**Kick-off: folding inspection quadcopter with gimbal camera**

Utilities and plant owners send climbers to look at masts, pipe racks and bridges. They want a folding industrial quadcopter with a stabilised camera that one person can carry and fly. We plan 20,000 a year.

**Flight**
- Hover 24 minutes with the camera fitted.
- Payload 2.7 kg in all, camera included. Take-off mass at most 10 kg.
- Other loads hang under the body and are up to 150 mm tall.
- With propellers turning, at most 1,100 mm wide and 900 mm long. It works between steelwork, so smaller is better.
- Heading within 1 degree beside steel, where compasses mislead.
- Obstacles sensed on all six sides.
- Losing one battery must not bring it down.

**Camera**
- The sensor core is chosen: zoom, wide, thermal and laser rangefinder, 62 g.
- It looks all round, and from straight down to 25 degrees above level, at 90 degrees a second.
- The nose mount must also take later cameras up to 0.93 kg.
- Recording on microSD, service port USB-C.

**Handling and environment**
- Packed for its case, and batteries changed, by hand without tools.
- IP45.
- It survives a fully loaded 3 g landing on one skid.

**Cost and making**
- Works cost at most 2,800 euros. Tools must be shared between positions wherever possible.
- We build small electromechanical equipment. We have no composites shop, and assembly is bench work by semi-skilled staff.

The designer's answer:

**What the brief asks in numbers**

I budget 6.7 kg with batteries and a 0.25 kg gimbal. The other 2.45 kg of payload makes 9.15 kg. Hover then needs 16 N per rotor, or 22 N fully loaded. A 3 g landing on one skid is 9.15 × 9.81 × 3 = 269 N.

**Small discs on wide arms**

1. *Propellers of 305 mm.* A 360 mm disc would just fit the 900 mm length and hover on less power, but it sweeps more space near steel. A 254 mm disc would draw about 1.3 kW and use 95% of the charge in 24 minutes, which leaves almost no reserve. At 305 mm, with motors and blades 0.15 kg heavier, hover draws 1.3 kW × 254 / 305 × (6.7 / 6.55)^1.5 = 1.12 kW, and 548 Wh / 1.12 kW = 29 minutes.
2. *Rotors 716 by 536 mm apart.* Heading comes from two satellite aerials on the rear arm tips, 747 mm apart. A 10 mm position error there turns the heading by 0.8 degrees; at 500 mm it would be 1.1.
3. *Motors under the arms.* On top they would take the aerials' place. Below, they leave the tips free for radio and satellite aerials, and the hubs still clear the ground by about 150 mm.
4. *Direct-drive outrunners, 270 rpm per volt.* They give 0.035 N m per amp. Full load takes 0.45 N m, or 13 A. A stator 9 mm long is rated at 0.4 N m and would fall short, so it is 11 mm long, for 0.4 × 11 / 9 = 0.49 N m. Peak lift is 43 N at 10,700 rpm and 0.88 N m, or 25 A of the 30 A allowed. For seconds, four rotors then lift 172 N against 90 N of weight.

**Four arms that cross when folded**

5. *Fold by 100 degrees.* With upright pins, front and rear arms would meet beside the body. The front pins lean 16 degrees, which lifts the front arm about 42 mm at the crossing, enough for two 16 mm tubes.
6. *One hinge for four corners.* The lean and the folding side come from turning the same root on its seat, so root, knuckle and sleeve need one tool each. Separate left, right, front and rear castings would multiply the dies, which the cost aim rules out.
7. *A sleeve as lock.* Full thrust bends the hinge with 43 N × 0.314 m = 13.5 N m. A side latch would hold this on one small edge and rattle as it wears. A nylon sleeve slides over root and knuckle, and a quarter turn on two ramps draws its 5 degree cone tight. A ball clicks over ribs to hold it, and two more balls hold the folded arm.
8. *Bought carbon tubes, 16 × 14 mm.* Where the tube leaves the knuckle the moment is 43 N × 0.249 m = 10.7 N m. Over 166 mm³ that is 64 MPa. Slots in the ends key the tube, so the rotor stands upright without a jig, as long as the right one of three tubes is taken.
9. *Folding blades in PA6-GF30.* They turn on 8 mm posts that are part of the motor bell. A hub strap ties the post ends, and the screws only clamp. Blade pull is about 0.9 kN at full speed, an estimate to be tested.

**Two batteries, either of which should land it**

10. *A pack on each side of a central spine.* One large pack would be simpler but fails the brief. Each pack holds 274 Wh at 52.8 V full and joins the supply through ideal diodes. At 9.15 kg the aircraft draws 39 A, and each pack's fuse is 50 A.
11. *Rails carry, contacts float.* Seam flanges run in rails on deck and tray, so the blade connectors bear no weight. One quarter-turn toggle locks both packs.

**A landing that must cross the body**

12. *Die-cast A380 chassis.* It joins arms, legs and gimbal. Moulded nylon would creep at the threads, and milling from solid costs too much at 20,000. Seven seats are milled in one set-up, so they stay true to each other. Five cross ribs under the deck carry the moment from leg to leg.
13. *Legs at 46 degrees to the ground.* They leave 195 mm under the belly for loads, which bolt to four M3 bosses, 118 by 66 mm. One leg sees 269 N × 0.165 m = 44 N m at its aluminium plug. With 560 mm³ there, stress is 79 MPa. The carbon strut just below the plug sees about 95 MPa. A threaded collar releases each leg by hand.

**A camera that hangs steady**

14. *Three axes with one type of motor.* Imbalance and wind ask about 0.009 N m, against the 0.02 N m specified. A slip ring lets pan run 320 degrees each way. Roll and tilt have hard stops, so they cannot wind up their wires.
15. *A damped twist coupling.* Four silicone dampers hold a plate under the nose. Three lugs, one longer, let the gimbal enter one way only.

**Eyes, heat and rain**

16. Six stereo pairs and six infrared rangers look out on all sides. The foam joints of shells and pods are squeezed from 1.5 to 1 mm between hard stops. A 30 mm fan cools the vision processor through water-repellent mesh. Speed controllers sit in closed pods and pass their heat to the motor bases. The motors stay open: seals would cost drag and cooling, so they drain instead. Bare, the 3.5 mm slots in their bases and the 6.5 mm windows in their bells would admit the 1 mm wire that the 4 of IP45 bars, so steel mesh with 0.5 mm openings covers both from inside. Base and bell run 0.6 mm apart, as a 1 mm gap would let the wire in too.
17. *Leads.* Supply, motor bus and aerial coax run inside each arm tube. The slack for folding lies in the chassis.

**Making, at 20,000 a year**

- Die-cast A380, machined at seats, fits and holes: chassis, hinges, motor bases and bells, leg sockets, gimbal frame. Walls have draft.
- Injection-moulded: PC-ABS fuselage shells; PA6-GF30 pods, sleeves and blades; flame-retardant PC packs. Walls are mostly 2 mm.
- Turned: 420 steel motor shafts; 6061-T6 leg plugs and collars.
- Sawn extrusion: heat sink and strut ferrules.
- Compression-moulded rubber: doors, grommets, dampers, skid feet. Die-cut sheet: gaskets and flat seals.
- Bought: carbon tubes, stators and magnet rings, motor mesh, bearings, gimbal motors, cells, connectors, camera core, fan.

**Assembly and service**

1. Screw spine and leg sockets to the chassis.
2. Build motors and arms on the bench; dowel and screw the roots, then pin the arms.
3. Fit hull, power and vision boards and fan; fit flight and radio boards from below.
4. Close pods, nose, top and belly.
5. Fit nose bracket, legs and gimbal, then blades, packs and toggle.

A speed controller is reached by two lid screws. Four of the top cover's eight screws lie under pull-out rubber grilles and port covers; the other four are reached from the battery bays.

**Check against the brief**

- Size with propellers: met, 1,021 × 841 mm.
- Take-off mass: not shown. 9.15 kg would leave 0.85 kg below the limit of 10 kg, but it rests on my 6.7 kg budget, and the open points below will add to it. The masses of all parts have to be added up before release.
- Hover 24 minutes: to be tested. It uses 1.12 kW × 0.4 h / 548 Wh = 82% of the charge.
- Payload 2.7 kg: lift met, 172 N against 90 N; mounting to be tested. So is the motors' heat at full load, as 0.45 N m is 92% of what they are rated for without mesh.
- Load height: met, 195 mm.
- Heading: to be tested; 0.8 degrees expected.
- Six-sided sensing: met in layout without a hung load, missed with one. A load can hide the lower sensors, so its bracket must carry a second set beneath it, which takes over their input through a sealed plug in the belly. Bracket, plug and the switching between the two sets have to be worked out; range to be tested.
- One battery lost: missed. At 9.15 kg, 39 A leaves 11 A of the 50 A fuse for manoeuvres. The current of a landing in gusts has to be worked out, and fuse, cells and contacts sized for it.
- Camera angles: travel met, from 125 degrees below level to 35 above, and all round, though the legs, the belly and a hung load stand in the rearward view, and the front rotors in the raised view to the sides. Question to the buyer: may the aircraft turn to see past them?
- 90 degrees a second: missed. Motors this small may give only 0.005 to 0.01 N m, which could fall short of 0.009. Larger ones must be chosen by measured torque; camera case and yoke must grow round them, which adds mass at the nose.
- Nose mount, 0.93 kg: to be tested.
- microSD and USB-C: openings are provided in the camera's back and the top cover; to be tested with the finished boards.
- Packing and battery change by hand: sleeves, collars, coupling and toggle need no tools, but not all hand forces are shown. The torque to free sleeves and collars and the pull of the battery contacts have to be worked out, then tried by hand.
- IP45: to be tested; the open motors are the weak spot. Their widest ways in are the mesh's 0.5 mm openings and the 8 − 7.4 = 0.6 mm between base and bell, too narrow for the 1 mm wire that the 4 bars. The mesh costs cooling, and the whole aircraft is still to be tested.
- 3 g landing: to be tested. Plug and strut are calculated for a load at mid-skid; a landing on the skid's end adds twist. Sockets, ribs and glued joints are not calculated.
- Works cost: not costed; parts, tools and assembly must be priced against the 2,800 euros before release. Shared hinge tools, castings, bought tubes and one gimbal motor type serve it.
- No composites shop: met by bought tubes.
- Semi-skilled assembly: helped by keys and dowels; gimbal wiring and rotor balancing are to be tested.

**Open points**

- The model that follows doesn't yet have the sizing for one battery, the second lower sensors with their plug, or the larger gimbal motors.
- All hold up its release, as do the open sums of mass and works cost.

design.py (build123d, millimetres) builds the pieces and their assembly, and ends with product, the parts list, where each made piece names the folder of its shop programs. Its other words: bodies: what moves as one, the first standing still; joins: how the copies of a body hold; joints: a tree, each at 0 in the pose drawn; stops: copies that meet at the end of a range; followers: pushed along until they touch; springs: their two ends; order: each copy with the way it comes from, and how far; show: about six seconds of the product at work; carries: the load of its use; yearly: how many are made in a year; spec: the ratings, loads, sizes and flows of such a product; drives: what moves each axis; tools: tool points with their payload; balances: it walks, flies, swims or balances; harnesses: wires and cables with their ends, holds and runs, cut to length. Part 1 of 4:

FILE: design.py
"""Folding inspection quadcopter with twin packs and a three-axis gimbal camera. The nose points to -y."""

import functools
import math
from collections import namedtuple

from build123d import *


UP, DOWN, RIGHT, LEFT, AFT, FORE = (0, 0, 1), (0, 0, -1), (1, 0, 0), (-1, 0, 0), (0, 1, 0), (0, -1, 0)
ORIGIN, SIDES, CUT = (0, 0, 0), (1, -1), Mode.SUBTRACT
CORNERS = [(1, -1), (1, 1), (-1, 1), (-1, -1)]  # front right, rear right, rear left, front left

# Moulding, casting and fastening
WALL, DRAFT = 2, 0.6
CAST_WALL, CAST_DRAFT, STOCK = 2.2, 1.5, 0.3
INSIDE_R, CORED_DRAFT, SHUT_OFF = WALL / 2, 2, 4  # inside corners of mouldings, openings in castings, and faces where cavity and core meet
PILOT_SMALL, PILOT_LARGE = 1.75, 2.3  # for 2.2 and 2.9 thread-forming screws
BOARD_T, LEAD_IN = 1.6, 0.3
VESTIGE = 0.5  # the most that a trimmed gate stands proud
GASKET_T, GASKET_GAP, MESH_T = 1.5, 1, 0.2  # closed-cell foam, squeezed by a third between hard stops

# Fuselage
BODY_X, BODY_Y, END_X, SIDE_Y, BODY_R = 65, 145, 38, 117, 8
RIM_Z, DECK_Z, TRAY_Z, HULL_Z, TOP_Z = 200, 240, 340, 370, 376
NOSE_Y, BAY_Y, BULKHEAD_T = -113, -74, 2.4
BELLY_TOP, SHELL_FOOT, COVER_Z, NOSE_EDGE = RIM_Z - GASKET_GAP, DECK_Z + GASKET_GAP, HULL_Z + GASKET_GAP, NOSE_Y - GASKET_GAP
BELLY_Z, FLOOR_Z, CEILING_Z = BELLY_TOP - WALL, TRAY_Z + WALL, DECK_Z - CAST_WALL
TRAY_SCREWS, TRAY_LEAN = [(s * x, y) for x, y in ((59, -33), (15, 139)) for s in SIDES], 6  # draw the top cover down from the pack bays, leaning so that a driver clears the chassis
NOSE_SCREW_X, NOSE_SCREW_Y, NOSE_SCREW_Z = 44, -122, 282
HULL_SCREWS = [(s * 52, -101) for s in SIDES]
FOOT_T, HULL_GATE = 3, (0, BAY_Y - 5.4, DECK_Z)  # the hull's feet, and its gate under the middle one
BELLY_SCREWS = [(sx * x, sy * y) for x, y in ((59.5, 92), (59.5, 10), (22, 139.5)) for sx, sy in CORNERS]
BELLY_HOLE = 3.1  # ISO 273 coarse for M2.5, which takes up the cover's shrinkage
HARD_POINTS, HARD_POINT_D, HARD_POINT_Z = [(sx * 59, sy * 33) for sx, sy in CORNERS], 6.2, BELLY_Z - 0.2  # four M3 bosses through the belly take a payload's bracket
SPINE_X, SPINE_WEB, SPINE_FRONT, SPINE_SCREWS = 5, 2.2, BAY_Y + INSIDE_R, (-35, 36, 110)
RIB_XS, RIB_LENGTH, BEACON_Y = (10, 19, 28), 186, 5
HATCH_W, HATCH_L, HATCH_T, HATCH_SCREW, HATCH_SEAT, HATCH_Z = 17, 27, 1.5, 8.5, 371.8, 369.8
GRILLE_X, GRILLE_Y, PORT_X, PORT_Y, PORT_SHIFT = 19, -120, 44, 75, 4
TETHER_AT, TETHER_D, TETHER_L = (4.2, 6.5), 1.6, 20  # the port covers hang on barbed stems
SIDE_VENT_Y, SIDE_VENT_Z, REAR_VENT_Z, MESH_L = 62, 216, 364, 32
CROSS_RIBS, CROSS_RIB_PITCH, CROSS_RIB_W, CROSS_RIB_H, HAUNCH_R, HAUNCH_X = 5, 9, 3.2, 9, 25, 60  # under the deck, from one leg's seat to the other's
TIE_X, TIE_YS, TIE_POSTS = 46, (-46, 46), ((8, -138.4), (38.4, -116))  # mounts and posts for cable ties
NOTCH_XS, NOTCH_W, NOTCH_DEPTH = (22, 28, 34), 3.4, 3.6  # one notch in the bulkhead for each lead, shut with silicone

# Obstacle sensors
EYE_D, WINDOW_T, RANGER_L, RANGER_W, SENSOR_H = 9, 1.2, 20, 8, 8
SENSOR_Z, SIDE_SENSOR_Y, SIDE_BASE, END_BASE, TOP_SENSOR_Y = 352, 17.5, 145, 70, 113
BELLY_SENSOR_Y = -50
BARRIER_W, BARRIER_T = 4.6, 4  # foam between a ranger's emitter and receiver, squeezed by a quarter
FRONT_EYE_X, FRONT_EYE_Y, FRONT_EYE_Z, FRONT_RANGER_X = 53, -152, 354, 19.5
PILOT_Z, PILOT_WINDOW_D, BEZEL_Y = 346, 16, -146.5

# Packs, about the seam at their front end
PACK_X, PACK_Z, PACK_L, PACK_H, PACK_OUT, PACK_IN = 22, 290, 204, 95.6, 42.3, 16.7
PACK_RIBS, PACK_RIB_PITCH, RAIL_GAP, PACK_FLANGE = 14, 6, 3.5, 2
CELLS, CELL_T, CELL_H, CELL_FRONT, CELL_REAR = 12, 4.3, 82, 22, 192  # with 6% of room to swell
RECEPTACLE_L, TAB_Z, TAP_Z, KEYPAD_Z = 12, 30, -20, 30
PACK_FRONT, PACK_REAR = VESTIGE + 0.1, PACK_L - 0.1  # the front wall stands back so that its gate's vestige clears the bulkhead
CONTACTS = [(10.5, 7, 9), (5, 3, 8), (0, 3, 6.5), (-5, 3, 8), (-10.5, 7, 10)]  # place, width and length of plus, bus, wake, bus and return; the return makes first and the wake blade last
CONTACT_FLOAT, RAIL_FLARE, GRIP_L, GRIP_OUT, GRIP_H = 0.6, (7, 15), 32, 12, 15
TOGGLE_Y, TOGGLE_L, TOGGLE_W, TOGGLE_T, TOGGLE_HUB, TOGGLE_LEAD = BAY_Y + PACK_L + 0.3, 40, 6, 5, 5.5, 0.8
CLICK_R, CLICK_DEPTH = 14.5, 0.5  # where the toggle's two balls drop into the packs' grooves
PLUNGER_D, PLUNGER_L, PLUNGER_BALL, PLUNGER_STROKE, PLUNGER_COLLAR = 5, 6, 4, 1.4, 1  # ball plungers of toggle and lock sleeves

# Arms: x runs along the arm from the body's corner, y to the side that it folds to
ROTOR_X, ROTOR_Y, ARM_Z, ARM_SWEEP, ARM_L = 358, 268, 212, 25, 335
STUB_END, STUB_TOP, ROOT_BASE, ROOT_END, ROOT_BACK, ROOT_OPEN, ROOT_H, FORK_H = 10, 229, 15, 34, -17, 21, 16, 12
PIN_X, PIN_Y, PIN_D, BUSH_D, BUSH_FLANGE = 21, 16, 4, 5.5, 0.75
FOLD, HINGE_LEAN = 100, 16  # the front arms rise over the rear ones as they fold
ROOT_PCD, GROMMET_D, DOWEL_D, DOWEL_L, DOWEL_Y = 16, 9.5, 3, 8, 11
DETENT_R, DETENT_ANGLE, DETENT_BALL, DETENT_DROP, DETENT_LEAD = 8.5, -80, 5, 1.2, 0.8  # two greased balls press the folded arm on its stop; 0.8 N m frees it
DETENT_WIRE, DETENT_SPRING_D, DETENT_COILS, DETENT_FREE, DETENT_FITTED = 0.9, 4.9, 11, 20.5, 15.1  # 50 N
SOCKET_R, BANDS, BAND_W, TONGUE_END = 11, (49, 57), 4, 61
SLEEVE_START, SLEEVE_END, SLEEVE_D, SLEEVE_BORE = 47, 91, 44, 37
SLEEVE_FLOOR, LUG_X, LUG_W, SOCKET_END, KNUCKLE_MOUTH = 76.5, 83, 6, 86, 30.5
CONE, RAMP_LEAD, RAMP_T, OVERTURN = 5, 18, 3, 45  # the sleeve's ramps draw its cone onto the hinge, and take up 0.39 either way on its diameter before they end at a wall
RATCHET_X, RATCHET_NOSE, RATCHET_RIB, RATCHET_PITCH = 69, 15.4, 2.2, 15  # a ball in the knuckle clicks over ribs in the sleeve and holds it with 0.3 N m
TUBE_D, TUBE_START, TUBE_END = 16, 52, 312
KEY_W, KEY_SLOT, KEY_PIN_X = 2.5, 4.5, 55  # a slot in each end of the tube clocks it in knuckle and pod

# Pods, about the point where the rotor's axis meets the tube's
POD_IN, POD_OUT, POD_Y, POD_H, POD_SEAM, WELL_IN, POD_FLOOR = -60, 29, 15, 16, 10, -20, 3
MOTOR_DROP, MOTOR_PCD = 25, 25
LID_SCREWS, LID_SEAT, POD_RIM, POD_WALL = [(-24, s * 8.5) for s in SIDES], 12, POD_SEAM - GASKET_GAP, 2.2
TOP_LENS_X, END_LENS_Z, LENS_L, LENS_W = -38, -6, 26, 9
LAMP_AT, PIPE_W, PIPE_L, PIPE_ANGLE = (-19.2, 5.5), 2, 16, 202  # a light pipe leads from the controller's inner lamp to the top lens
POST_TOP, MAST_X, MAST_D, MAST_TOP, CAP_FOOT, CAP_H = 78, 17, 23, 33, 29, 26
PHASE_X, PHASE_PITCH, PHASE_D, SLOT_W = 22, 7.4, 3.6, 6  # the motor's leads rise straight through a grommet into the controller
SLOT_L = 2 * PHASE_PITCH + SLOT_W
ESC_Z, FET_X, FET_H, RIDGE_W, RIDGE_L, LIMITER_D = -12, 15.2, 1, 6, 21, 6  # the motor's seat carries the controller and cools its transistors
PAD_T, PAD_GAP = 1, 0.75  # thermal pads are squeezed by a quarter

# Rotor motors, about the base's top face
MOTOR_R, HUB_R, STATOR_R, STACK_TOP, STACK_FOOT, SLOTS, MAGNETS = 30, 10, 26, -8.5, -19.5, 24, 28
BEARING_BORE, BEARING_D, BEARING_W = 6, 15, 5  # 696 bearings
SHAFT_D, SHAFT_TOP, WASHER_T = BEARING_BORE - 0.01, 0.6, 0.8  # the shaft slides in both, and a wave washer under its end washer preloads them
RING_BORE, RING_FOOT, BELL_FOOT, BLADE_SEAT = 28.2, -21.5, -25, -25.5
PIVOT_R, BLADE_ROOT, EYE_T, STRAP_W, STRAP_T = 17, 11, 4.2, 18, 3
BLADE_T, BLADE_BOSS = 8, 7.8  # a boss round the pivot; a blade pulls with 0.9 kN at full speed, 11 MPa across its eye and 36 MPa at the bore
POST_D, POST_H, POST_SPIGOT, POST_FILLET = 8, BLADE_T + 1, 1.5, 0.5  # the pivots are part of the bell and end in the hub's counterbores
PROP_ANGLES = (37, 21, 42, 0)
# From the pivot: station, leading edge, trailing edge, pitch angle, thickness, edge land, height. Pitch and camber give the lift, and the rise lets the blade's pull cancel its bending
BLADE_ROWS = [(6, 10.8, -10.8, 0, 4.1, 3.6, 0), (12, 10.9, -10.9, 4, 4, 2.7, -0.1), (22, 13, -13, 11, 3.6, 1.4, -0.3), (35, 16, -16, 17, 3.2, 0.8, 0.1), (57, 15.2, -15.2, 17.5, 2.6, 0.8, 1.5),
              (82, 13, -14.5, 15, 2, 0.8, 3.6), (104, 12, -16.5, 13, 1.7, 0.8, 5.5), (123, 8.5, -15.5, 11.5, 1.4, 0.8, 7.2), (135.5, 0, -9.5, 10, 1.2, 0.8, 8.3)]

# Legs: z runs up the strut from the skid's axis
SKID_X, SKID_Z, SKID_D, SKID_L, FOOT_L = 258, 14, 22, 204, 11
LEG_ANGLE, STRUT_D, STRUT_START, MOUTH, FLANGE_T, LEG_THREAD, LEG_PITCH, THREAD_L = 46, 24, 16, 240, 2.5, 32, 1.5, 9
LEG_PLATE_T, LEG_PLATE_Y, LEG_SCREW_Y, LEG_SCREW_ZS = 4, 24, 20, (206, 224)
COLLAR_D, COLLAR_L, COLLAR_LIP = 36, 15, 3.5
COLLAR_STEP_D, COLLAR_STEP_L = 34, 1.5
JOURNAL_D, JOURNAL_L, SPIGOT_D, SPIGOT_L, PLUG_BORE, PLUG_FLANGE_D, PLUG_NOSE_D, PLUG_NOSE_L = 25, 17, STRUT_D - 2.1, 45, 18, 29, 23, 30  # the leg's plug
CORD, GLAND_D, GLAND_L = 1.5, 26.4, 1.9  # an O-ring on the strut keeps the collar from shaking loose

# Gimbal bracket
BRACKET_X, BRACKET_Z, BRACKET_T, BRACKET_H, BRACKET_R, BAR_H = 18, 221, 3, 13, 5, 2.6
PAN_Y, FRAME_Z, PLATE_Z, CROSSBAR_Y = -164, 181.3, 170.7, -181
REAR_DAMPER, FRONT_DAMPER, FRONT_DROP, DAMPER_NECK = (42, -141), (48, -200), 18, 4.5
LUGS, LUG_TURN, PLUG_R, LUG_R, CAP_SCREW_X = [(90, 44), (210, 30), (330, 30)], 50, 10, 11.6, 16.5  # middle and width in degrees
WING_R, WING_DROP, WING_T = 19, 6, 3  # finger wings of the coupling, under the crossbar

# Gimbal, with the camera about the crossing of roll and tilt
CAMERA_Z, TILT_Y, PAN_Z, ROLL_Y = 109, -178, 158, -130.5
SERVO_D, SERVO_H, SERVO_BORE, SERVO_PCD, EAR_D, EAR_T = 20, 10, 5.6, 15, 22, 2.5
BEAM_T, YOKE_X, PAN_BEND = 6.5, 32.5, 18
ROLL_RANGE, TILT_RANGE = (-90, 60), (-125, 35)
FENCE_ARC, FENCE_H, TILT_STOP_R, TILT_STOP_D = 30, 6.5, 16, 3.5  # stops that keep roll and tilt from winding up their wires
CASE_X, CASE_Z, CASE_Y, CASE_SEAM, CASE_WALL = 31.5, 20.5, 23, 11, 1.5
CASE_SCREWS = [(sx * 27.8, sz * 16.8) for sx, sz in CORNERS]
CORE_SCREWS = [(-24, 9), (-5, -9)]
CARD_X, CARD_WINDOW = 7.5, 17  # the memory card lies behind a door in the camera's back
ZOOM, THERMAL, WIDE, LASER = (-15, 0, 26), (18, -6.5, 17), (24, 11, 4.5), (11.5, 11.5, 15, 8)  # x, z and size of each window

# Boards: outline and screw holes
POWER_SIZE, POWER_HOLES = (76, 84), [(sx * 33, sy * 37) for sx, sy in CORNERS]
VISION_SIZE, VISION_HOLES = (84, 114), [(sx * 37, sy * 52) for sx, sy in CORNERS]
FLIGHT_SIZE, FLIGHT_HOLES = (64, 56), [(sx * 27, sy * 23) for sx, sy in CORNERS]
MOUNT_HOLE, MOUNT_D, MOUNT_LIP, STEP_D, STEP_L = 5.3, 7, 1.5, 3.5, 4  # its grommets, and the step screws that seat on the posts and squeeze them by 0.6
RADIO_SIZE, RADIO_HOLES = (72, 54), [(sx * 32, sy * 23) for sx, sy in CORNERS]
SIDE_SIZE, END_SIZE, END_HOLES = (SIDE_BASE + 20, 16), (END_BASE + 18, 16), [(s * 22, 0) for s in SIDES]
TOP_OUTLINE, TOP_HOLES = [(51, -30), (51, -12), (32, -12), (32, 13), (42, 13), (42, 30)], [(sx * 22, sy * 25) for sx, sy in CORNERS]
PACK_BOARD_SIZE, CAMERA_BOARD_SIZE = (52, 84), (45, 26)
ESC_IN, ESC_OUT, ESC_W, ESC_POST_X = -20.4, 25.6, 24.6, 2.5  # about the rotor's axis
ESC_HOLES, ESC_SUPPLY, ESC_PHASES = [(ESC_POST_X, s * 9.3) for s in SIDES], [(ESC_POST_X, s * 2.6) for s in SIDES], [(PHASE_X, k * PHASE_PITCH) for k in (-1, 0, 1)]
PROCESSOR_Y, PROCESSOR_W, PROCESSOR_H, SINK_L, SINK_SCREW_X, SINK_FINS, FIN_PITCH = -32, 13, 1.6, 40, 15.4, 9, 4.4


# Places

def seat(at, way, across=None):
    """The place at a point whose z runs along way."""
    return Plane(at, x_dir=across or (AFT if way[0] else RIGHT), z_dir=way).location


def spot(place, x=0, y=0, z=0):
    return tuple((place * Pos(x, y, z)).position)


def heading(place, way):
    return tuple(Vector(spot(place, *way)) - place.position)


def polar(r, angle):
    return r * math.cos(math.radians(angle)), r * math.sin(math.radians(angle))


def slope(length, angle=DRAFT):
    return length * math.tan(math.radians(angle))


ARM_REACH = polar(ARM_L, ARM_SWEEP)
ARMS = [Pos(sx * (ROTOR_X - ARM_REACH[0]), sy * (ROTOR_Y - ARM_REACH[1]), ARM_Z) * Rot(Z=90 - 90 * sx + sx * sy * ARM_SWEEP) for sx, sy in CORNERS]
FOLD_SIDES = [-sx * sy for sx, sy in CORNERS]
HINGES = [arm * Rot(X=90 - 90 * side + side * HINGE_LEAN * (sy < 0)) for arm, side, (_, sy) in zip(ARMS, FOLD_SIDES, CORNERS)]
PODS = [arm * Pos(ARM_L, 0, 0) for arm in ARMS]
FRONT_PODS, REAR_PODS = (PODS[0], PODS[3]), (PODS[1], PODS[2])
MOTORS = [pod * Pos(0, 0, -MOTOR_DROP) for pod in PODS]
ROTORS = [Pos(motor.position) * Rot(Z=angle) for motor, angle in zip(MOTORS, PROP_ANGLES)]
PIVOTS = [rotor * Rot(Z=turn) * Pos(PIVOT_R, 0, BLADE_SEAT) for rotor in ROTORS for turn in (0, 180)]
ROOT_SCREWS = [polar(ROOT_PCD / 2, 45 + 90 * k) for k in range(4)]
MOTOR_SCREWS = [polar(MOTOR_PCD / 2, 45 + 90 * k) for k in range(4)]
TOP_LENS, END_LENS = Pos(TOP_LENS_X, 0, POD_H), seat((POD_OUT, 0, END_LENS_Z), RIGHT, UP)
TUBE, SEAL = seat((TUBE_START, 0, 0), RIGHT), seat((TUBE_END - ARM_L, 0, 0), RIGHT)
ESC, MOTOR_SEAT, SLEEVE = Pos(0, 0, ESC_Z), Pos(0, 0, POD_FLOOR - MOTOR_DROP), seat((SLEEVE_START, 0, 0), RIGHT, UP)
DETENT, DETENT_FOLDED = (Pos(PIN_X, PIN_Y) * Pos(*polar(DETENT_R, DETENT_ANGLE + turn)) for turn in (0, FOLD))
DETENT_BALLS = [hinge * DETENT * seat((0, 0, s * (FORK_H - DETENT_BALL / 2)), (0, 0, s)) for hinge in HINGES for s in SIDES]

LEGS = [Rot(Z=turn) * Pos(SKID_X, 0, SKID_Z) * Rot(Y=LEG_ANGLE - 90) for turn in (0, 180)]
SOCKETS = [leg * Pos(0, 0, MOUTH) for leg in LEGS]
SKID_ENDS = [seat((sx * SKID_X, sy * SKID_L / 2, SKID_Z), (0, sy, 0)) for sx, sy in CORNERS]
PACKS = [Pos(s * PACK_X, BAY_Y, PACK_Z) * Rot(Y=90 - 90 * s) for s in SIDES]
TOGGLE = seat((0, TOGGLE_Y, PACK_Z), AFT)
TOGGLE_PLUNGERS = [TOGGLE * seat((s * CLICK_R, 0, 0), DOWN) for s in SIDES]
RATCHETS = [hinge * Pos(RATCHET_X, 0, RATCHET_NOSE) for hinge in HINGES]
TRAY_SEATS = [seat((x, y, TRAY_Z + 0.4), (*polar(slope(1, TRAY_LEAN), out), -1)) for (x, y), out in zip(TRAY_SCREWS, (0, 180, 90, 90))]
GRILLES = [Pos(s * GRILLE_X, GRILLE_Y, TOP_Z) * Rot(Z=180) for s in SIDES]
PORTS = [Pos(s * PORT_X, PORT_Y, TOP_Z) for s in SIDES]
HATCH_SCREWS = [spot(hatch, 0, HATCH_SCREW)[:2] for hatch in GRILLES + PORTS]
NOSE_WELLS = [seat((s * NOSE_SCREW_X, NOSE_SCREW_Y, NOSE_SCREW_Z), FORE) for s in SIDES]
BEACONS = [seat((0, BEACON_Y, TOP_Z), UP), seat((0, BEACON_Y, BELLY_Z), DOWN)]

POWER, VISION = seat((0, BAY_Y - 8, PACK_Z), FORE), Pos(0, -12, FLOOR_Z + 5)
FLIGHT, RADIO = seat((0, BEACON_Y, 227), DOWN), seat((0, 68, 227), DOWN)
TOP_BOARD = Pos(0, 91, 363.2)
SIDE_BOARDS = [seat((s * 52.2, SIDE_SENSOR_Y, SENSOR_Z), (s, 0, 0), (0, s, 0)) for s in SIDES]
END_BOARDS = [seat((0, 132, SENSOR_Z), AFT, LEFT), seat((0, BELLY_SENSOR_Y, BELLY_Z + 12.8), DOWN)]
PACK_BOARD = seat((12.5, RECEPTACLE_L + BOARD_T, 0), FORE)
FAN, FAN_PITCH = seat((0, BAY_Y - 6, 356), FORE, UP), 24
FAN_SCREWS = [(s * FAN_PITCH / 2, s * FAN_PITCH / 2) for s in SIDES]
PROCESSOR = VISION * Pos(0, PROCESSOR_Y, BOARD_T)

# Sensor rows, right, left, rear, below and above: the middle of each on its board and on the skin, and its stereo base
ROW_BASES = [SIDE_BASE] * 2 + [END_BASE] * 3
ROW_BOARDS = [board * Pos(0, 0, BOARD_T) for board in SIDE_BOARDS + END_BOARDS + [Pos(0, TOP_SENSOR_Y, TOP_BOARD.position.Z)]]
ROW_FACES = [*(seat((s * (BODY_X + 1), SIDE_SENSOR_Y, SENSOR_Z), (s, 0, 0)) for s in SIDES), seat((0, BODY_Y + 0.8, SENSOR_Z), AFT),
             seat((0, BELLY_SENSOR_Y, BELLY_Z - 1), DOWN), seat((0, TOP_SENSOR_Y, TOP_Z + 1), UP)]
FRONT_EYES = [seat((s * FRONT_EYE_X, FRONT_EYE_Y, FRONT_EYE_Z), FORE) for s in SIDES]
FRONT_RANGER, PILOT = seat((FRONT_RANGER_X, BEZEL_Y, PILOT_Z), FORE, UP), seat((0, BEZEL_Y, PILOT_Z), FORE)

DAMPERS = [(s * x, y, PLATE_Z - drop) for (x, y), drop in ((REAR_DAMPER, 0), (FRONT_DAMPER, FRONT_DROP)) for s in SIDES]
PAN, CAMERA = Pos(0, PAN_Y, PAN_Z), Pos(0, TILT_Y, CAMERA_Z)
PLUG, SOCKET_CAP = PAN * Pos(0, 0, SERVO_H), Pos(0, PAN_Y, PLATE_Z + BAR_H / 2)
SERVOS = [PAN, seat((0, ROLL_Y + SERVO_H, CAMERA_Z), FORE), CAMERA * seat((YOKE_X - SERVO_H, 0, 0), RIGHT, UP)]
CAMERA_BOARD = seat((-5, CASE_Y - 4, 0), FORE)
LATCH_AT = polar(10.9, LUGS[0][0] + LUGS[0][1] / 2 + 4.5)


# Features

Drilling = namedtuple("Drilling", "at along d depth tap tap_depth ream", defaults=(0, 0, 0))


def outline(points, r=0):
    """A face in the XY plane, its corners rounded."""
    points = list(points)
    if sum(a[0] * b[1] - a[1] * b[0] for a, b in zip(points, points[1:] + points[:1])) < 0:
        points.reverse()
    face = Face(Wire.make_polygon(points))
    return face.fillet_2d(r, face.vertices()) if r else face


def oblong(w, h, r=0):
    return outline([(sx * w / 2, sy * h / 2) for sx, sy in CORNERS], r)


def both_sides(half):
    return list(half) + [(-x, y) for x, y in reversed(half) if x]


def taper(face, place, length, draft=DRAFT):
    """A face extruded from a place, narrowing by its draft."""
    return place * (Solid.extrude_taper(face, (0, 0, length), draft) if draft else Solid.extrude(face, (0, 0, length)))


def pad(at, way, w, h, length, r=0, draft=DRAFT):
    """An oblong boss, rib or pocket that narrows along its way."""
    if not draft:
        return taper(oblong(w, h, r), seat(at, way), length, 0)
    less = slope(length, draft)
    body = Solid.make_wedge(w, length, h, less, less, w - less, h - less, Plane((-w / 2, h / 2, 0), x_dir=RIGHT, z_dir=FORE))
    corners = body.edges().group_by(Axis.Z)[1]
    return seat(at, way) * (body.fillet(min(r, min(w, h) / 2 - less - 0.05), corners) if r else body)


def peg(at, way, d, length, draft=DRAFT):
    """A round boss or cored hole that narrows along its way; with a negative draft it widens."""
    return Solid.make_cone(d / 2, d / 2 - slope(length, draft), length, Plane(at, z_dir=way))


def rod(at, way, d, length):
    return Solid.make_cylinder(d / 2, length, Plane(at, z_dir=way))


def slab(x=(-500, 500), y=(-500, 500), z=(-500, 500)):
    return Solid.make_box(*(max(v) - min(v) for v in (x, y, z)), Plane((min(x), min(y), min(z))))


def turned(profile, angle=360, start=0):
    """A profile of (radius, z) revolved about z."""
    return Rot(Z=start) * Solid.revolve(Face(Wire.make_polygon([(r, 0, z) for r, z in profile])), angle, Axis.Z)


def ring(bore, d, z0, z1, angle=360, start=0):
    return turned([(bore / 2, z0), (d / 2, z0), (d / 2, z1), (bore / 2, z1)], angle, start)


def along_x(section, x0, x1):
    """A section of (y, z) extruded from x0 to x1."""
    return taper(outline(section), seat((x0, 0, 0), RIGHT), x1 - x0, 0)


def along_y(section, y0, y1):
    """A section of (x, z) extruded from y0 to y1."""
    return taper(outline(section), seat((0, y1, 0), FORE), y1 - y0, 0)


def inside_corners(part, region=None):
    """The edges at which a part's faces meet in a sharp inside corner, or those of them in a region."""
    normals = {}
    for face in part.faces():
        for edge in face.edges():
            if region is None or region.is_inside(edge @ 0.5):
                normals.setdefault(edge, []).append(face.normal_at(edge @ 0.5))
    return [edge for edge, pair in normals.items() if pair[0].get_angle(pair[-1]) > 30 and part.is_inside(edge @ 0.5 + (pair[0] - pair[-1]) / 10)]


def drilled(holes):
    """What drill, tap and reamer take out."""
    out = []
    for hole in holes:
        r, wide, deep = hole.d / 2, (hole.tap or hole.ream) / 2, hole.tap_depth or hole.depth
        mouth = [(wide + LEAD_IN + 0.5, -0.5), (wide, LEAD_IN)] if hole.ream else [(wide, -0.5)]
        steps = [(r, -0.5), (r, hole.depth)] if not wide else [*mouth, (wide, deep), (r, deep)] + [(r, hole.depth)] * (deep < hole.depth)
        out.append(Plane(hole.at, z_dir=hole.along).location * turned([(0, -0.5), *steps, (0, hole.depth + 0.6 * r)]))
    return out


def eye_hole(place, depth=6):
    return [place * rod((0, 0, 0.5), DOWN, EYE_D + 0.1, WINDOW_T + 0.5), place * peg(ORIGIN, DOWN, 7.1, depth)]


def ranger_hole(place):
    return [place * pad((0, 0, 0.5), DOWN, RANGER_L + 0.1, RANGER_W + 0.1, WINDOW_T + 0.5, 3.5, 0), place * pad(ORIGIN, DOWN, RANGER_L - 2.4, RANGER_W - 2.4, 4.5, 2.4)]


def sensor_bar(row, width=17):
    """The raised bar of a sensor row with its two bezels."""
    face, base = ROW_FACES[row], ROW_BASES[row]
    return [face * pad((0, 0, -1.6), UP, base + width + 1, width, 1.6, 6, 12), *(face * peg((s * base / 2, 0, -0.5), UP, 14, 1.5, 20) for s in SIDES)]


def sensor_holes(row, depth=6):
    face, base = ROW_FACES[row], ROW_BASES[row]
    return ranger_hole(face) + [cut for s in SIDES for cut in eye_hole(face * Pos(s * base / 2, 0, 1), depth)]


# Fuselage

def plan(inset=0):
    """The fuselage from above: a box with cut corners."""
    mitre = inset * math.tan(math.pi / 8)
    quarter = [(END_X - mitre, BODY_Y - inset), (BODY_X - inset, SIDE_Y - mitre)]
    return outline(both_sides(quarter + [(x, -y) for x, y in reversed(quarter)]), BODY_R - inset)


def skin(inset=0, foot=DECK_Z):
    return taper(plan(inset), seat((0, 0, HULL_Z), DOWN), HULL_Z - foot)


def stubs(end, inset=0):
    """The four corner stubs from above."""
    shape = [(-11, inset - 22), (end, inset - 19), (end, 21 - inset), (-4, 23 - inset), (-22, 0)]
    return [outline([spot(arm, x, side * y)[:2] for x, y in shape], 2) for arm, side in zip(ARMS, FOLD_SIDES)]


def shoulders(inset=0):
    """The bevels under the packs' outer edges."""
    lofts = []
    for s in SIDES:
        ends = [[(s * x, y + way * (z - DECK_Z) / 4, z) for x, z in ((58 - inset, DECK_Z + 1), (70 - inset, DECK_Z - 17), (70, DECK_Z + 1))] for y, way in ((BAY_Y + 2 - inset, -1), (BODY_Y, 1))]
        lofts.append(Solid.make_loft([Wire.make_polygon(end) for end in ends], ruled=True))
    return lofts


CHASSIS_POSTS = [*((*at, RIM_Z) for at in BELLY_SCREWS), *(spot(FLIGHT, *at, -MOUNT_LIP) for at in FLIGHT_HOLES), *(spot(RADIO, *at) for at in RADIO_HOLES),
                 *(spot(END_BOARDS[1], *at) for at in END_HOLES)]
# Milled seats of arm roots, leg sockets and gimbal bracket: a place whose x points out of the seat, and half its width
CHASSIS_SEATS = [*((arm * Pos(STUB_END, 0, 0), 23) for arm in ARMS), *((Rot(Z=turn) * Pos(out, 0, ARM_Z), 27) for turn, out in ((0, BODY_X), (180, BODY_X), (-90, BODY_Y)))]
CHASSIS_HOLES = [*(Drilling(spot(hinge, STUB_END), heading(hinge, LEFT), GROMMET_D, 6) for hinge in HINGES),
                 *(Drilling(spot(hinge, STUB_END, *at), heading(hinge, LEFT), 2.5, 7.5, 3, 6.5) for hinge in HINGES for at in ROOT_SCREWS),
                 *(Drilling(spot(hinge, STUB_END, s * DOWEL_Y), heading(hinge, LEFT), DOWEL_D - 0.2, 6, ream=DOWEL_D - 0.02) for hinge in HINGES for s in SIDES),
                 *(Drilling((*at, HARD_POINT_Z), UP, 2.5, 10.5, 3, 9) for at in HARD_POINTS),
                 *(Drilling((sx * BODY_X, sy * LEG_SCREW_Y, z), (-sx, 0, 0), 2.5, 9, 3, 8) for sx, sy in CORNERS for z in LEG_SCREW_ZS),
                 *(Drilling((s * BRACKET_X, -BODY_Y, BRACKET_Z), AFT, 2.5, 7.5, 3, 6.5) for s in SIDES),
                 *(Drilling((*at, DECK_Z), DOWN, 2.5, 8, 3, 7) for at in HULL_SCREWS),
                 *(Drilling(at, UP, 2.05, 8.5, 2.5, 7) for at in CHASSIS_POSTS)]


def chassis_room():
    with BuildPart() as room:
        add(taper(plan(CAST_WALL), Pos(0, 0, RIM_Z), CEILING_Z - RIM_Z, CAST_DRAFT))
        add(shoulders(2.7), mode=CUT)
        add([taper(stub, Pos(0, 0, RIM_Z), STUB_TOP - CAST_WALL - RIM_Z, CAST_DRAFT) for stub in stubs(STUB_END - 4.4, CAST_WALL)])
    return room.part


def cable_notch():
    """For the gimbal's cable"""
    return pad((0, 1 - BODY_Y, RIM_Z), UP, 4, 6, 3, 0, 10)


def cross_ribs():
    """They carry the legs' moment across the deck, above the flight controller, and meet the walls in round haunches"""
    with BuildPart() as ribs:
        with GridLocations(0, CROSS_RIB_PITCH, 1, CROSS_RIBS):
            add(pad((0, 0, CEILING_Z), DOWN, 2 * BODY_X, CROSS_RIB_W, CROSS_RIB_H + HAUNCH_R, 0, CORED_DRAFT))
        add(slab(z=(CEILING_Z, DECK_Z)))
        fillet(inside_corners(ribs.part), INSIDE_R)
        with BuildSketch(Plane.XZ):
            with Locations((0, RIM_Z)):
                RectangleRounded(2 * HAUNCH_X, 2 * (CEILING_Z - CROSS_RIB_H - RIM_Z), HAUNCH_R)
        extrude(amount=BODY_Y, both=True, mode=CUT)
    return ribs.part


@functools.cache
def cast_chassis():
    deep = CEILING_Z - RIM_Z
    with BuildPart() as room:
        add(chassis_room())
        add(cross_ribs(), mode=CUT)
        # thicker walls behind the leg and bracket seats, and posts for covers and boards
        add([pad((s * BODY_X, 0, CEILING_Z), DOWN, 13.6, 52, deep, 2, CAST_DRAFT) for s in SIDES], mode=CUT)
        add([pad((s * BRACKET_X, -BODY_Y, CEILING_Z), DOWN, 11, 10.6, 24, 2, CAST_DRAFT) for s in SIDES], mode=CUT)
        add([peg((*at, CEILING_Z), DOWN, 7, 3, 5) for at in HULL_SCREWS], mode=CUT)
        add([pad((x + math.copysign(3, x), y, CEILING_Z), DOWN, 14.2, 8.2, deep, 3.4, 1) for x, y in HARD_POINTS], mode=CUT)
        for x, y, z in CHASSIS_POSTS:
            if z > RIM_Z:
                add(peg((x, y, z), UP, MOUNT_D if z > FLIGHT.position.Z + 1 else 5, DECK_Z - z, -1), mode=CUT)
            elif abs(x) > END_X:
                add(pad((x + math.copysign(3, x), y, CEILING_Z), DOWN, 12.4, 6.2, deep, 2.8, 1), mode=CUT)
            else:
                add(pad((x, y + math.copysign(3, y), CEILING_Z), DOWN, 6.2, 12.4, deep, 2.8, 1), mode=CUT)
    with BuildPart() as chassis:
        add(taper(plan(), Pos(0, 0, RIM_Z), DECK_Z - RIM_Z, CAST_DRAFT))
        add(shoulders(), mode=CUT)
        add([taper(stub, Pos(0, 0, RIM_Z), STUB_TOP - RIM_Z, CAST_DRAFT) for stub in stubs(STUB_END + 1.1)])
        add(pad((0, 0, RIM_Z), UP, 2 * BODY_X + 2.2, 2 * LEG_PLATE_Y + 3, STUB_TOP - RIM_Z, 1.5, CAST_DRAFT))
        add(pad((0, 4 - BODY_Y, RIM_Z), UP, 50, 10.2, STUB_TOP - RIM_Z - 1, 1.5, CAST_DRAFT))
        add(room.part, mode=CUT)
        add(rails(DECK_Z, UP))
        add([peg((*at, RIM_Z), DOWN, HARD_POINT_D, RIM_Z - HARD_POINT_Z, CAST_DRAFT) for at in HARD_POINTS])
        add(pad((0, -113, DECK_Z + 1), DOWN, 72, 46, 4, 8, CORED_DRAFT), mode=CUT)  # cable way to the nose
        add([peg((s * x, y, DECK_Z - 1), way, 3.4, 12, CAST_DRAFT) for s in SIDES for (x, y), way in zip(TIE_POSTS, (UP, DOWN))])
        add(cable_notch(), mode=CUT)
        add(pad(HULL_GATE, DOWN, 12, 3, VESTIGE + 0.1, 0.8, 10), mode=CUT)  # takes the vestige of the hull's gate
        add([pad((s * (BODY_X + 1), SIDE_VENT_Y, SIDE_VENT_Z), (-s, 0, 0), 28, 4, 4.5, 1.5, 3) for s in SIDES], mode=CUT)
        add([peg((0, y, DECK_Z), DOWN, 3.4, 3, CORED_DRAFT) for y in SPINE_SCREWS], mode=CUT)
    return chassis.part


def rails(z, way):
    """Two pairs of ribs that guide the packs by their seam flanges; the outer ones flare at the mouth"""
    mouth, flare = BAY_Y + PACK_L - 5, math.hypot(*RAIL_FLARE)
    return [*(pad((s * PACK_X + t * RAIL_GAP, BAY_Y + PACK_L / 2, z), way, 2.6, PACK_L - 8, 1.8, 1, 5) for s in SIDES for t in SIDES),
            *(Pos(s * (PACK_X + RAIL_GAP + 0.1), mouth, z) * Rot(Z=-s * math.degrees(math.atan2(*RAIL_FLARE))) * pad((0, flare / 2 - 1, 0), way, 2.6, flare, 1.8, 1, 5) for s in SIDES)]


def make_chassis():
    with BuildPart() as chassis:
        add(cast_chassis())
        add([place * slab((0, 4), (-half, half), (-15, 19)) for place, half in CHASSIS_SEATS], mode=CUT)
        add(drilled(CHASSIS_HOLES), mode=CUT)
    return chassis.part


def make_belly_cover():
    with BuildPart() as cover:
        add([taper(face, seat((0, 0, BELLY_TOP), DOWN), WALL, 25) for face in (plan(), *stubs(STUB_END - 0.2))])
        add(sensor_bar(3))
        add([pad((s * (BODY_X - 3.4), t * 62, BELLY_TOP), UP, 1.6, 46, 3, 0, 3) for s, t in CORNERS])  # locating lips
        add([peg((*at, BELLY_TOP), UP, 5.6, GASKET_GAP, 5) for at in BELLY_SCREWS])  # the gasket's stops
        add(peg((0, -BEACON_Y - 10, BELLY_TOP), UP, 5, 3, 5))  # sprue pip
        add(sensor_holes(3), mode=CUT)
        with Locations((0, BEACON_Y, RIM_Z)):
            Hole(7)
        with Locations(*[(*at, RIM_Z) for at in BELLY_SCREWS]):
            Hole(BELLY_HOLE / 2)
        with Locations(*[(*at, RIM_Z) for at in HARD_POINTS]):
            Hole(HARD_POINT_D / 2 + 0.3)
    return cover.part


FOOT_INSET, FOOT_Y = slope(HULL_Z - DECK_Z), BAY_Y - slope(TRAY_Z - DECK_Z)


def foot_plan(inset, back):
    """The fuselage ahead of the packs, from above."""
    return (plan(inset) & (Pos(0, back - BODY_Y) * oblong(4 * BODY_X, 2 * BODY_Y))).face()


def bulkhead():
    """The wall between nose and packs; above the tray it carries the fan."""
    head = slope(HULL_Z - TRAY_Z)
    return along_x([(FOOT_Y, DECK_Z), (BAY_Y, TRAY_Z), (BAY_Y - head, HULL_Z), (BAY_Y - BULKHEAD_T + head, HULL_Z), (FOOT_Y - BULKHEAD_T, DECK_Z)], -BODY_X, BODY_X)


def card_slots(board, length):
    """Two slotted posts on the tray's floor that take a sensor board's ends: the posts, and their slots."""
    foot = board * Pos(0, FLOOR_Z - SENSOR_Z, BOARD_T / 2) * Rot(X=-90)
    return [foot * pad((s * (length / 2 - 0.3), 0, 0), UP, 4.4, 5.2, 12, 1) for s in SIDES], foot * pad((0, 0, 12), DOWN, length + 0.4, BOARD_T + 0.3, 10)


def make_hull():
    with BuildPart() as inner:
        add(bulkhead())
        add(slab(y=(BAY_Y - 1, BODY_Y), z=(TRAY_Z, FLOOR_Z)))
        for s in SIDES:  # feet, and the flanges that the nose is screwed to
            add(slab((s * 46, s * BODY_X), (NOSE_Y, BAY_Y - 2), (DECK_Z, DECK_Z + FOOT_T)))
            add(along_x([(NOSE_Y, DECK_Z), (NOSE_Y + 2.6, DECK_Z), (NOSE_Y + 2, NOSE_SCREW_Z + 8), (NOSE_Y, NOSE_SCREW_Z + 8)], *sorted((s * (NOSE_SCREW_X - 4), s * BODY_X))))
        add(skin(WALL / 2), mode=Mode.INTERSECT)
    with BuildPart() as hull:
        add(skin())
        add(sensor_bar(0) + sensor_bar(1))
        add([ROW_FACES[2] * peg((s * END_BASE / 2, 0, 1), DOWN, 12.4, 8, -3) for s in SIDES])  # rear bezels
        add(ROW_FACES[2] * pad((0, 0, -1.6), UP, RANGER_L + 5, RANGER_W + 5, 1.6, 5, 12))
        add(skin(WALL), mode=CUT)
        add(slab(y=(-BODY_Y - 1, NOSE_Y)), mode=CUT)
        add(along_x([(BAY_Y - slope(TRAY_Z - DECK_Z), DECK_Z), (BAY_Y, TRAY_Z), (2 * BODY_Y, TRAY_Z), (2 * BODY_Y, DECK_Z)], -2 * BODY_X, 2 * BODY_X), mode=CUT)
        add(inner.part)
        fillet(inside_corners(hull.part, skin(WALL / 2)), INSIDE_R)
        add(slab((-8, 8), (BAY_Y - 7, BAY_Y - 2), (DECK_Z, DECK_Z + FOOT_T)))  # middle foot
        add(taper(foot_plan(0, BAY_Y).cut(foot_plan(FOOT_INSET + WALL + 0.3, FOOT_Y - BULKHEAD_T - 0.3)).face(), Pos(0, 0, DECK_Z), GASKET_GAP, 0), mode=CUT)
        add(rails(TRAY_Z, DOWN))
        # bosses of nose, boards, fan and top cover
        for s in SIDES:
            add(peg((s * NOSE_SCREW_X, NOSE_SCREW_Y, NOSE_SCREW_Z), AFT, 6.2, NOSE_Y - NOSE_SCREW_Y + 1, -DRAFT))
            add(peg((s * NOSE_SCREW_X, NOSE_SCREW_Y, NOSE_SCREW_Z), AFT, PILOT_LARGE, 9), mode=CUT)
        uprights = [*(spot(VISION, *at) for at in VISION_HOLES), *(spot(TOP_BOARD, *at) for at in TOP_HOLES), *((*at, HATCH_Z) for at in HATCH_SCREWS[2:])]
        level = [*(spot(POWER, *at) for at in POWER_HOLES), *(spot(FAN, *at) for at in FAN_SCREWS)]
        add([peg(at, DOWN, 4.4, at[2] - TRAY_Z - 1, -DRAFT) for at in uprights])
        add([peg(at, AFT, 4.8, BAY_Y - 1.5 - at[1], -DRAFT) for at in level])
        add(FAN * peg(ORIGIN, DOWN, 29.4, 4.5, -DRAFT))
        add([FAN * peg(ORIGIN, DOWN, 26.4, 7), slab(y=(BAY_Y - BULKHEAD_T, BAY_Y), z=(HULL_Z, TOP_Z))], mode=CUT)
        add([peg(at, DOWN, PILOT_SMALL, 5.6) for at in uprights] + [peg(at, AFT, PILOT_SMALL, 5.6) for at in level[:4]] + [peg(at, AFT, PILOT_SMALL, 7) for at in level[4:]], mode=CUT)
        for board, (length, _) in zip(SIDE_BOARDS + END_BOARDS, (SIDE_SIZE, SIDE_SIZE, END_SIZE)):
            posts, slot = card_slots(board, length)
            add(posts)
            add(slot, mode=CUT)
        add(sensor_holes(0, 5) + sensor_holes(1, 5) + sensor_holes(2), mode=CUT)
        # windows for pack connectors and cables, and the cooling air's outlet
        add([pad((s * PACK_X, BAY_Y - 4, PACK_Z), AFT, 13, 33, 5, 1.5, 0) for s in SIDES], mode=CUT)
        add([pad((s * x, BAY_Y - 4, HULL_Z), AFT, NOTCH_W, 2 * NOTCH_DEPTH, 5, 1.6, 0) for s in SIDES for x in NOTCH_XS], mode=CUT)
        add([pad((x, BODY_Y + 1, REAR_VENT_Z), FORE, 12, 5, 4, 2, 0) for x in (-22.5, -7.5, 7.5, 22.5)], mode=CUT)
        add([rod((0, y, TRAY_Z), UP, 3.2, WALL) for y in SPINE_SCREWS] + [rod((*at, DECK_Z), UP, 3.4, FOOT_T) for at in HULL_SCREWS], mode=CUT)
        for at, place in zip(TRAY_SCREWS, TRAY_SEATS):
            add([rod((*at, TRAY_Z), UP, 2.7, WALL), rod((*at, TRAY_Z), UP, 4.8, WALL) & (place * rod(ORIGIN, UP, 6, WALL))], mode=CUT)
    return hull.part


def make_nose():
    with BuildPart() as nose:
        add(skin(0, SHELL_FOOT))
        add([eye * turned([(0, 0), (6, 0), (8, -3), (8.6, -34), (0, -34)]) for eye in FRONT_EYES])
        add([well * peg((0, 0, 22), DOWN, 9.4, 14, -DRAFT) for well in NOSE_WELLS])
        add(skin(WALL), mode=CUT)
        add(slab(y=(NOSE_EDGE, BODY_Y + 1)), mode=CUT)
        add([(well * peg(ORIGIN, UP, 8.8, 22, -DRAFT)) & skin(WALL / 2) for well in NOSE_WELLS])
        add(PILOT * peg((0, 0, -3), DOWN, 17.5, 6))  # seat of the pilot camera
        fillet(inside_corners(nose.part), INSIDE_R)  # round roots of the tubes
        add(PILOT * peg(ORIGIN, DOWN, 20.5, 2.5, -20))
        add(FRONT_RANGER * pad((0, 0, -2.5), UP, RANGER_L + 3.6, RANGER_W + 3.6, 2.5, 5.2, 12))
        for eye in FRONT_EYES:
            add(eye_hole(eye) + [eye * peg((0, 0, -4.5), DOWN, 12.4, 32, -1)], mode=CUT)
        add([PILOT * rod(ORIGIN, DOWN, PILOT_WINDOW_D + 0.1, WINDOW_T), PILOT * peg(ORIGIN, DOWN, 14.05, 10, -DRAFT)], mode=CUT)
        add(FRONT_RANGER * pad((0, 0, -3), DOWN, RANGER_L + 1, RANGER_W + 1, 1.2, 4))
        add(ranger_hole(FRONT_RANGER), mode=CUT)
        for well, (x, y) in zip(NOSE_WELLS, HATCH_SCREWS):
            add([well * peg((0, 0, WALL), UP, 6, 21, -DRAFT), well * rod(ORIGIN, UP, 3.2, WALL)], mode=CUT)
            add(pad((x, 1 - BODY_Y, HATCH_Z - 2.1), AFT, 5.4, 4.2 + 2 * slope(BODY_Y + y - 4), BODY_Y + y + 2, 1))  # lugs for the top cover
            add(peg((x, y, HATCH_Z + 0.5), DOWN, PILOT_SMALL, 6), mode=CUT)
    return nose.part


BAFFLE_Y = BAY_Y - BULKHEAD_T / 2
COVER_HOLES = [Drilling(spot(place, z=0.4 - WALL), heading(place, DOWN), PILOT_SMALL, 6) for place in TRAY_SEATS]


@functools.cache
def moulded_top_cover():
    with BuildPart() as cover:
        add([taper(plan(), Pos(0, 0, COVER_Z), 1.5, 0), taper(plan(), Pos(0, 0, COVER_Z + 1.5), TOP_Z - COVER_Z - 1.5, 45)])
        with BuildPart(mode=CUT):
            add(taper(plan(WALL), Pos(0, 0, COVER_Z), TOP_Z - WALL - COVER_Z, 40))
            add(pad((0, BAFFLE_Y, TOP_Z - WALL), DOWN, 2 * BODY_X, 1.4, TOP_Z - WALL - COVER_Z, 0, 1), mode=CUT)  # a rib over the bulkhead parts the fan's two sides
        add([peg((*spot(place, z=-4)[:2], FLOOR_Z), UP, 4.8, TOP_Z - 1 - FLOOR_Z, -DRAFT) for place in TRAY_SEATS])
        add([pad((s * (BODY_X - 3), 15 + t * 50, TOP_Z - 3), DOWN, 1.6, 60, 4, 0, 2) for s, t in CORNERS])  # locating lips
        add([pad((s * x, 0, TOP_Z), UP, 2.4, RIB_LENGTH, 0.8, 1, 20) for s in SIDES for x in RIB_XS])
        add(pad((BODY_X - 6.5, -10, TOP_Z), DOWN, 2.4, 190, 0.7, 1, 20), mode=CUT)  # drip groove
        add([rod((0, BEACON_Y, TOP_Z), UP, 26, 2), rod((0, BEACON_Y, TOP_Z), DOWN, 14, 3)], mode=CUT)
        add(sensor_bar(4))
        add(sensor_holes(4), mode=CUT)
        for hatch in GRILLES + PORTS:  # each hides one of the cover's screws
            add(hatch * pad((0, 0, -1), DOWN, HATCH_W + 2, HATCH_L + 2, TOP_Z - 1 - HATCH_Z, 2))
            add(hatch * pad(ORIGIN, DOWN, HATCH_W + 0.2, HATCH_L + 0.2, HATCH_T, 1.5, 0), mode=CUT)
            add(hatch * pad(ORIGIN, DOWN, HATCH_W - 3, HATCH_L - 3, TOP_Z - HATCH_SEAT, 1, 0), mode=CUT)
            add([hatch * pad((0, -PORT_SHIFT, 0), DOWN, HATCH_W - 4, 15, 8, 1, 0), hatch * rod((0, HATCH_SCREW, 0), DOWN, 2.5, 8)], mode=CUT)
        for port in PORTS:  # a notch for the nail under the port cover's tab, and the tether's hole
            add(port * pad((0, HATCH_L / 2 + 4, -HATCH_T), DOWN, 12.4, 9.4, TOP_Z - HATCH_T - HATCH_SEAT, 2))
            add([port * pad((0, HATCH_L / 2 + 3.5, 0), DOWN, 9.4, 7.4, 2.6, 1, 0), port * rod((*TETHER_AT, 0), DOWN, TETHER_D + 0.3, 8)], mode=CUT)
    return cover.part


def make_top_cover():
    with BuildPart() as cover:
        add(moulded_top_cover())
        add(drilled(COVER_HOLES), mode=CUT)
    return cover.part

def make_spine():
    middle, high = (SPINE_FRONT + TOGGLE_Y) / 2, TRAY_Z - DECK_Z
    bays = 6
    pitch = (TOGGLE_Y - SPINE_FRONT - 3) / bays
    with BuildPart() as spine:
        extrude(Pos(0, 0, DECK_Z) * outline(both_sides([(0, SPINE_FRONT), (SPINE_X, SPINE_FRONT + slope(SPINE_X, 1)), (SPINE_X, TOGGLE_Y)])), amount=high)
        add([pad((s * SPINE_X, middle + (k - (bays - 1) / 2) * pitch, PACK_Z), (-s, 0, 0), pitch - 1.6, high - 5, SPINE_X - SPINE_WEB / 2, 3, 1) for s in SIDES for k in range(bays)], mode=CUT)
        ends = [((0, y, z), way) for y in SPINE_SCREWS for z, way in ((DECK_Z, UP), (TRAY_Z, DOWN))]
        add([rod(at, way, 6.4, 10.5) for at, way in ends] + [TOGGLE * rod(ORIGIN, DOWN, 8, 10)])
        add([peg(at, way, PILOT_LARGE, 9) for at, way in ends] + [TOGGLE * rod(ORIGIN, DOWN, 4, 8.5)], mode=CUT)
        for t in SIDES:  # the open toggle's balls stand free in two notches
            add([pad((0, TOGGLE_Y - 2.4, PACK_Z + t * CLICK_R), (s, 0, 0), 2.6, 11, SPINE_X, 0, 1) for s in SIDES])
            add([pad((0, TOGGLE_Y, PACK_Z + t * CLICK_R), (s, 0, 0), 3.2, 7, SPINE_X, 0, -1) for s in SIDES], mode=CUT)
        add(pad((TOGGLE_W / 2 + 0.9, TOGGLE_Y - 0.5, PACK_Z + TOGGLE_W), AFT, 1.8, TOGGLE_W, 3.4, 0, 0))  # the toggle's stop
    return spine.part


def make_toggle():
    """Quarter-turn bar behind both packs; its two plungers press the packs home and click into their grooves"""
    with BuildPart() as toggle:
        add([pad((0, 0, TOGGLE_LEAD), UP, TOGGLE_L, TOGGLE_W, TOGGLE_T - TOGGLE_LEAD, 2), pad((0, 0, TOGGLE_LEAD), DOWN, TOGGLE_L, TOGGLE_W, TOGGLE_LEAD, 2, 35)])
        add(turned([(0, 0), (3.9, 0), (4.1, TOGGLE_LEAD), (4, TOGGLE_HUB), (0, TOGGLE_HUB)]))
        for s in SIDES:
            add(Pos(s * CLICK_R, 0) * turned([(0, 0), (3.8, 0), (4.4, TOGGLE_LEAD), (4.3, PLUNGER_L + 2), (0, PLUNGER_L + 2)]))
            add(pad((s * 12.8, 0, TOGGLE_T), UP, 13.6, 2.6, 7, 1, 2))  # finger rib
            add([rod((s * CLICK_R, 0, 0), UP, PLUNGER_D + 0.8, PLUNGER_COLLAR), rod((s * CLICK_R, 0, 0), UP, PLUNGER_D - 0.05, PLUNGER_L + 0.3)], mode=CUT)
        add(peg(ORIGIN, UP, 4.3, TOGGLE_HUB), mode=CUT)
    return toggle.part


def hatch_plug():
    """A rubber lid whose skirt grips in the hatch; it is pulled out to reach the cover's screw."""
    with BuildPart() as plug:
        with BuildSketch():
            RectangleRounded(HATCH_W, HATCH_L, 1.5)
        extrude(amount=-HATCH_T)
        with BuildSketch(Plane.XY.offset(-HATCH_T)):
            RectangleRounded(HATCH_W - 2.6, HATCH_L - 2.6, 1.2)
            RectangleRounded(HATCH_W - 5.2, HATCH_L - 5.2, 0.5, mode=CUT)
        extrude(amount=-2)
    return plug.part


def make_grille():
    with BuildPart() as grille:
        add(hatch_plug())
        with BuildSketch():
            with GridLocations(0, 3, 1, 7):
                RectangleRounded(HATCH_W - 5.6, 1.8, 0.6)
        extrude(amount=-HATCH_T, mode=CUT)
    return grille.part


def make_port_cover():
    with BuildPart() as cover:
        add(hatch_plug())
        add(rod((0, -PORT_SHIFT, -HATCH_T), DOWN, 3, 1))  # works the power button, 0.4 below it
        add(pad((0, HATCH_L / 2 + 1, 0), DOWN, 7, 5, 1.2, 1, 0))  # lifting tab
        add(Pos(*TETHER_AT, -HATCH_T) * turned([(0, 0), (TETHER_D / 2, 0), (TETHER_D / 2, 2 - TETHER_L), (TETHER_D / 2 + 0.6, 2 - TETHER_L), (0.6, -TETHER_L), (0, -TETHER_L)]))
    return cover.part


def gasket(outside, inside=()):
    """Cut from self-adhesive foam sheet"""
    with BuildPart() as seal:
        with BuildSketch():
            for face in outside:
                add(face)
            for face in inside:
                add(face, mode=CUT)
        extrude(amount=GASKET_T)
    return seal.part


def make_top_gasket():
    return gasket([plan()], plan(WALL).cut(Pos(0, BAFFLE_Y) * oblong(2 * BODY_X, WALL)).faces())


def make_deck_gasket():
    return gasket([foot_plan(FOOT_INSET, FOOT_Y)], [foot_plan(FOOT_INSET + WALL, FOOT_Y - BULKHEAD_T)])


def make_belly_gasket():
    """Four lobes hug the hard points."""
    room = plan(CAST_WALL).cut(*[Pos(*at) * disc(HARD_POINT_D + 4) for at in HARD_POINTS]).face()
    return gasket([plan(), *stubs(STUB_END - 0.2)], [room, *stubs(STUB_END - 0.2 - CAST_WALL, CAST_WALL), *(Pos(*at) * disc(HARD_POINT_D - 0.4) for at in HARD_POINTS)])


NOSE_SEAM = HULL_Z - SHELL_FOOT


def make_nose_gasket():
    return gasket([oblong(WALL, NOSE_SEAM)])


def make_header_gasket():
    return gasket([oblong(18, 38, 3)], [oblong(11, 31, 1)])


def window(face):
    with BuildPart() as pane:
        extrude(face, amount=-WINDOW_T)
    return pane.part


def disc(d):
    return Face(Wire.make_circle(d / 2))


def gate_flat(face):
    """A moulded pane is cut back at its gate, so that the vestige clears the rebate"""
    return face.split(Plane.YZ.offset(face.bounding_box().max.X - VESTIGE), Keep.BOTTOM)


def make_camera_window():
    return window(gate_flat(disc(EYE_D)))


def make_pilot_window():
    return window(gate_flat(disc(PILOT_WINDOW_D)))


def make_ranger_window():
    return window(gate_flat(oblong(RANGER_L, RANGER_W, 3.5)))


def make_light_barrier():
    """Black foam, pressed by the window, keeps its echo from the ranger's receiver"""
    return block(BARRIER_W, RANGER_W - 2.6, BARRIER_T)


def make_beacon_lens():
    """A flat lens on a light pipe that reaches down to the board's lamp."""
    with BuildPart() as lens:
        add(turned([(0, 2), (10, 2), (12, 1), (12, 0), (6.95, 0), (6.9, -2), (5.5, -2), (5.4, 0), (1.8, 0), (1.5, -24), (0, -24)]))
    return lens.part


# Packs

def pack_notches(way):
    """For connector and keypad"""
    return [pad(at, way, 6, w + 2 * slope(depth, SHUT_OFF), depth, 0, SHUT_OFF) for at, w, depth in (((0, 1, 0), 32.4, 6.2), ((0, PACK_L - 1, KEYPAD_Z), 5, 2.5))]


def pack_half(way, depth):
    """A tub with a flange along the top and bottom of its seam, which runs in the rails."""
    middle, length, side = (0, (PACK_FRONT + PACK_REAR) / 2, 0), PACK_REAR - PACK_FRONT, way[0]
    with BuildPart() as half:
        add(pad(middle, way, length, PACK_H, depth, 5))
        fillet(half.faces().sort_by(Axis(ORIGIN, way))[-1].edges(), 3)
        with BuildPart():
            add(pad((0, PACK_L / 2, 0), way, PACK_L - 14, PACK_H + 2 * PACK_FLANGE, 2, 1.5, 0))
            extrude(outline([(side * 0.5, 6), (side * 2.3, 15), (side * 2.3, 6)]), amount=PACK_H, both=True, mode=CUT)  # pointed, to find the rails
        with BuildPart(mode=CUT) as room:
            add(pad(middle, way, length - 2 * WALL, PACK_H - 2 * WALL, depth - WALL, 3))
            fillet(room.faces().sort_by(Axis(ORIGIN, way))[-1].edges(), 1)
        for t in SIDES:  # slotted posts for the board
            foot = (side * (depth - WALL), RECEPTACLE_L + BOARD_T / 2, t * 39)
            add([pad((foot[0], foot[1] + u * (BOARD_T / 2 + 0.75), foot[2]), (-side, 0, 0), 1.4, 5, 3.5) for u in SIDES])
        add(pack_notches(way), mode=CUT)
    return half.part


def pack_tongues(play=0):
    """Locate the halves for the ultrasonic weld"""
    return [pad((0, PACK_L / 2, s * (PACK_H / 2 - 0.6)), LEFT, PACK_L - 24 + play, 1 + play, 0.8 + play, 0) for s in SIDES]


def make_pack_shell():
    with BuildPart() as shell:
        add([pack_half(RIGHT, PACK_OUT), *pack_tongues()])
        add([pad((PACK_OUT, 57, (k - (PACK_RIBS - 1) / 2) * PACK_RIB_PITCH), RIGHT, 105, 3.4, 1.2, 1, 15) for k in range(PACK_RIBS)])
        add([pad((PACK_OUT, 162, 0), RIGHT, 75, PACK_H - 8, 1, 2, 30), pad((PACK_OUT, 116.5, 0), RIGHT, 11, PACK_H - 8, 0.5, 1, 30)])  # rear panel and the band before it
        # a T-shaped grip on the rear face, behind which two fingers hook
        add([pad((0, PACK_L + GRIP_OUT / 2 - 1, 0), RIGHT, GRIP_OUT, 2.4, GRIP_L), pad((0, PACK_L + GRIP_OUT - 1.2, 0), RIGHT, 2.4, GRIP_H, GRIP_L, 0.8)])
        fillet(inside_corners(shell.part, slab((1, GRIP_L - 1), (PACK_L - 1, PACK_L + GRIP_OUT), (-GRIP_H, GRIP_H))), INSIDE_R)
    return shell.part


def make_pack_lid():
    with BuildPart() as lid:
        add(pack_half(LEFT, PACK_IN))
        add(pack_tongues(0.1), mode=CUT)
        groove = PLUNGER_BALL + 0.2
        add(Pos(0, PACK_REAR) * Rot(Z=DRAFT) * peg((CLICK_R - PACK_X + 3, groove / 2 - CLICK_DEPTH, 0), LEFT, groove, PACK_IN, -0.2), mode=CUT)  # takes the toggle's ball
    return lid.part


# Arm hinges

ARM_AXIS = seat(ORIGIN, RIGHT)  # lays a turned shape along the arm, its angles counted from the folding side


def sleeve_bore(x):
    return SLEEVE_BORE / 2 - slope(x - SLEEVE_START, CONE)
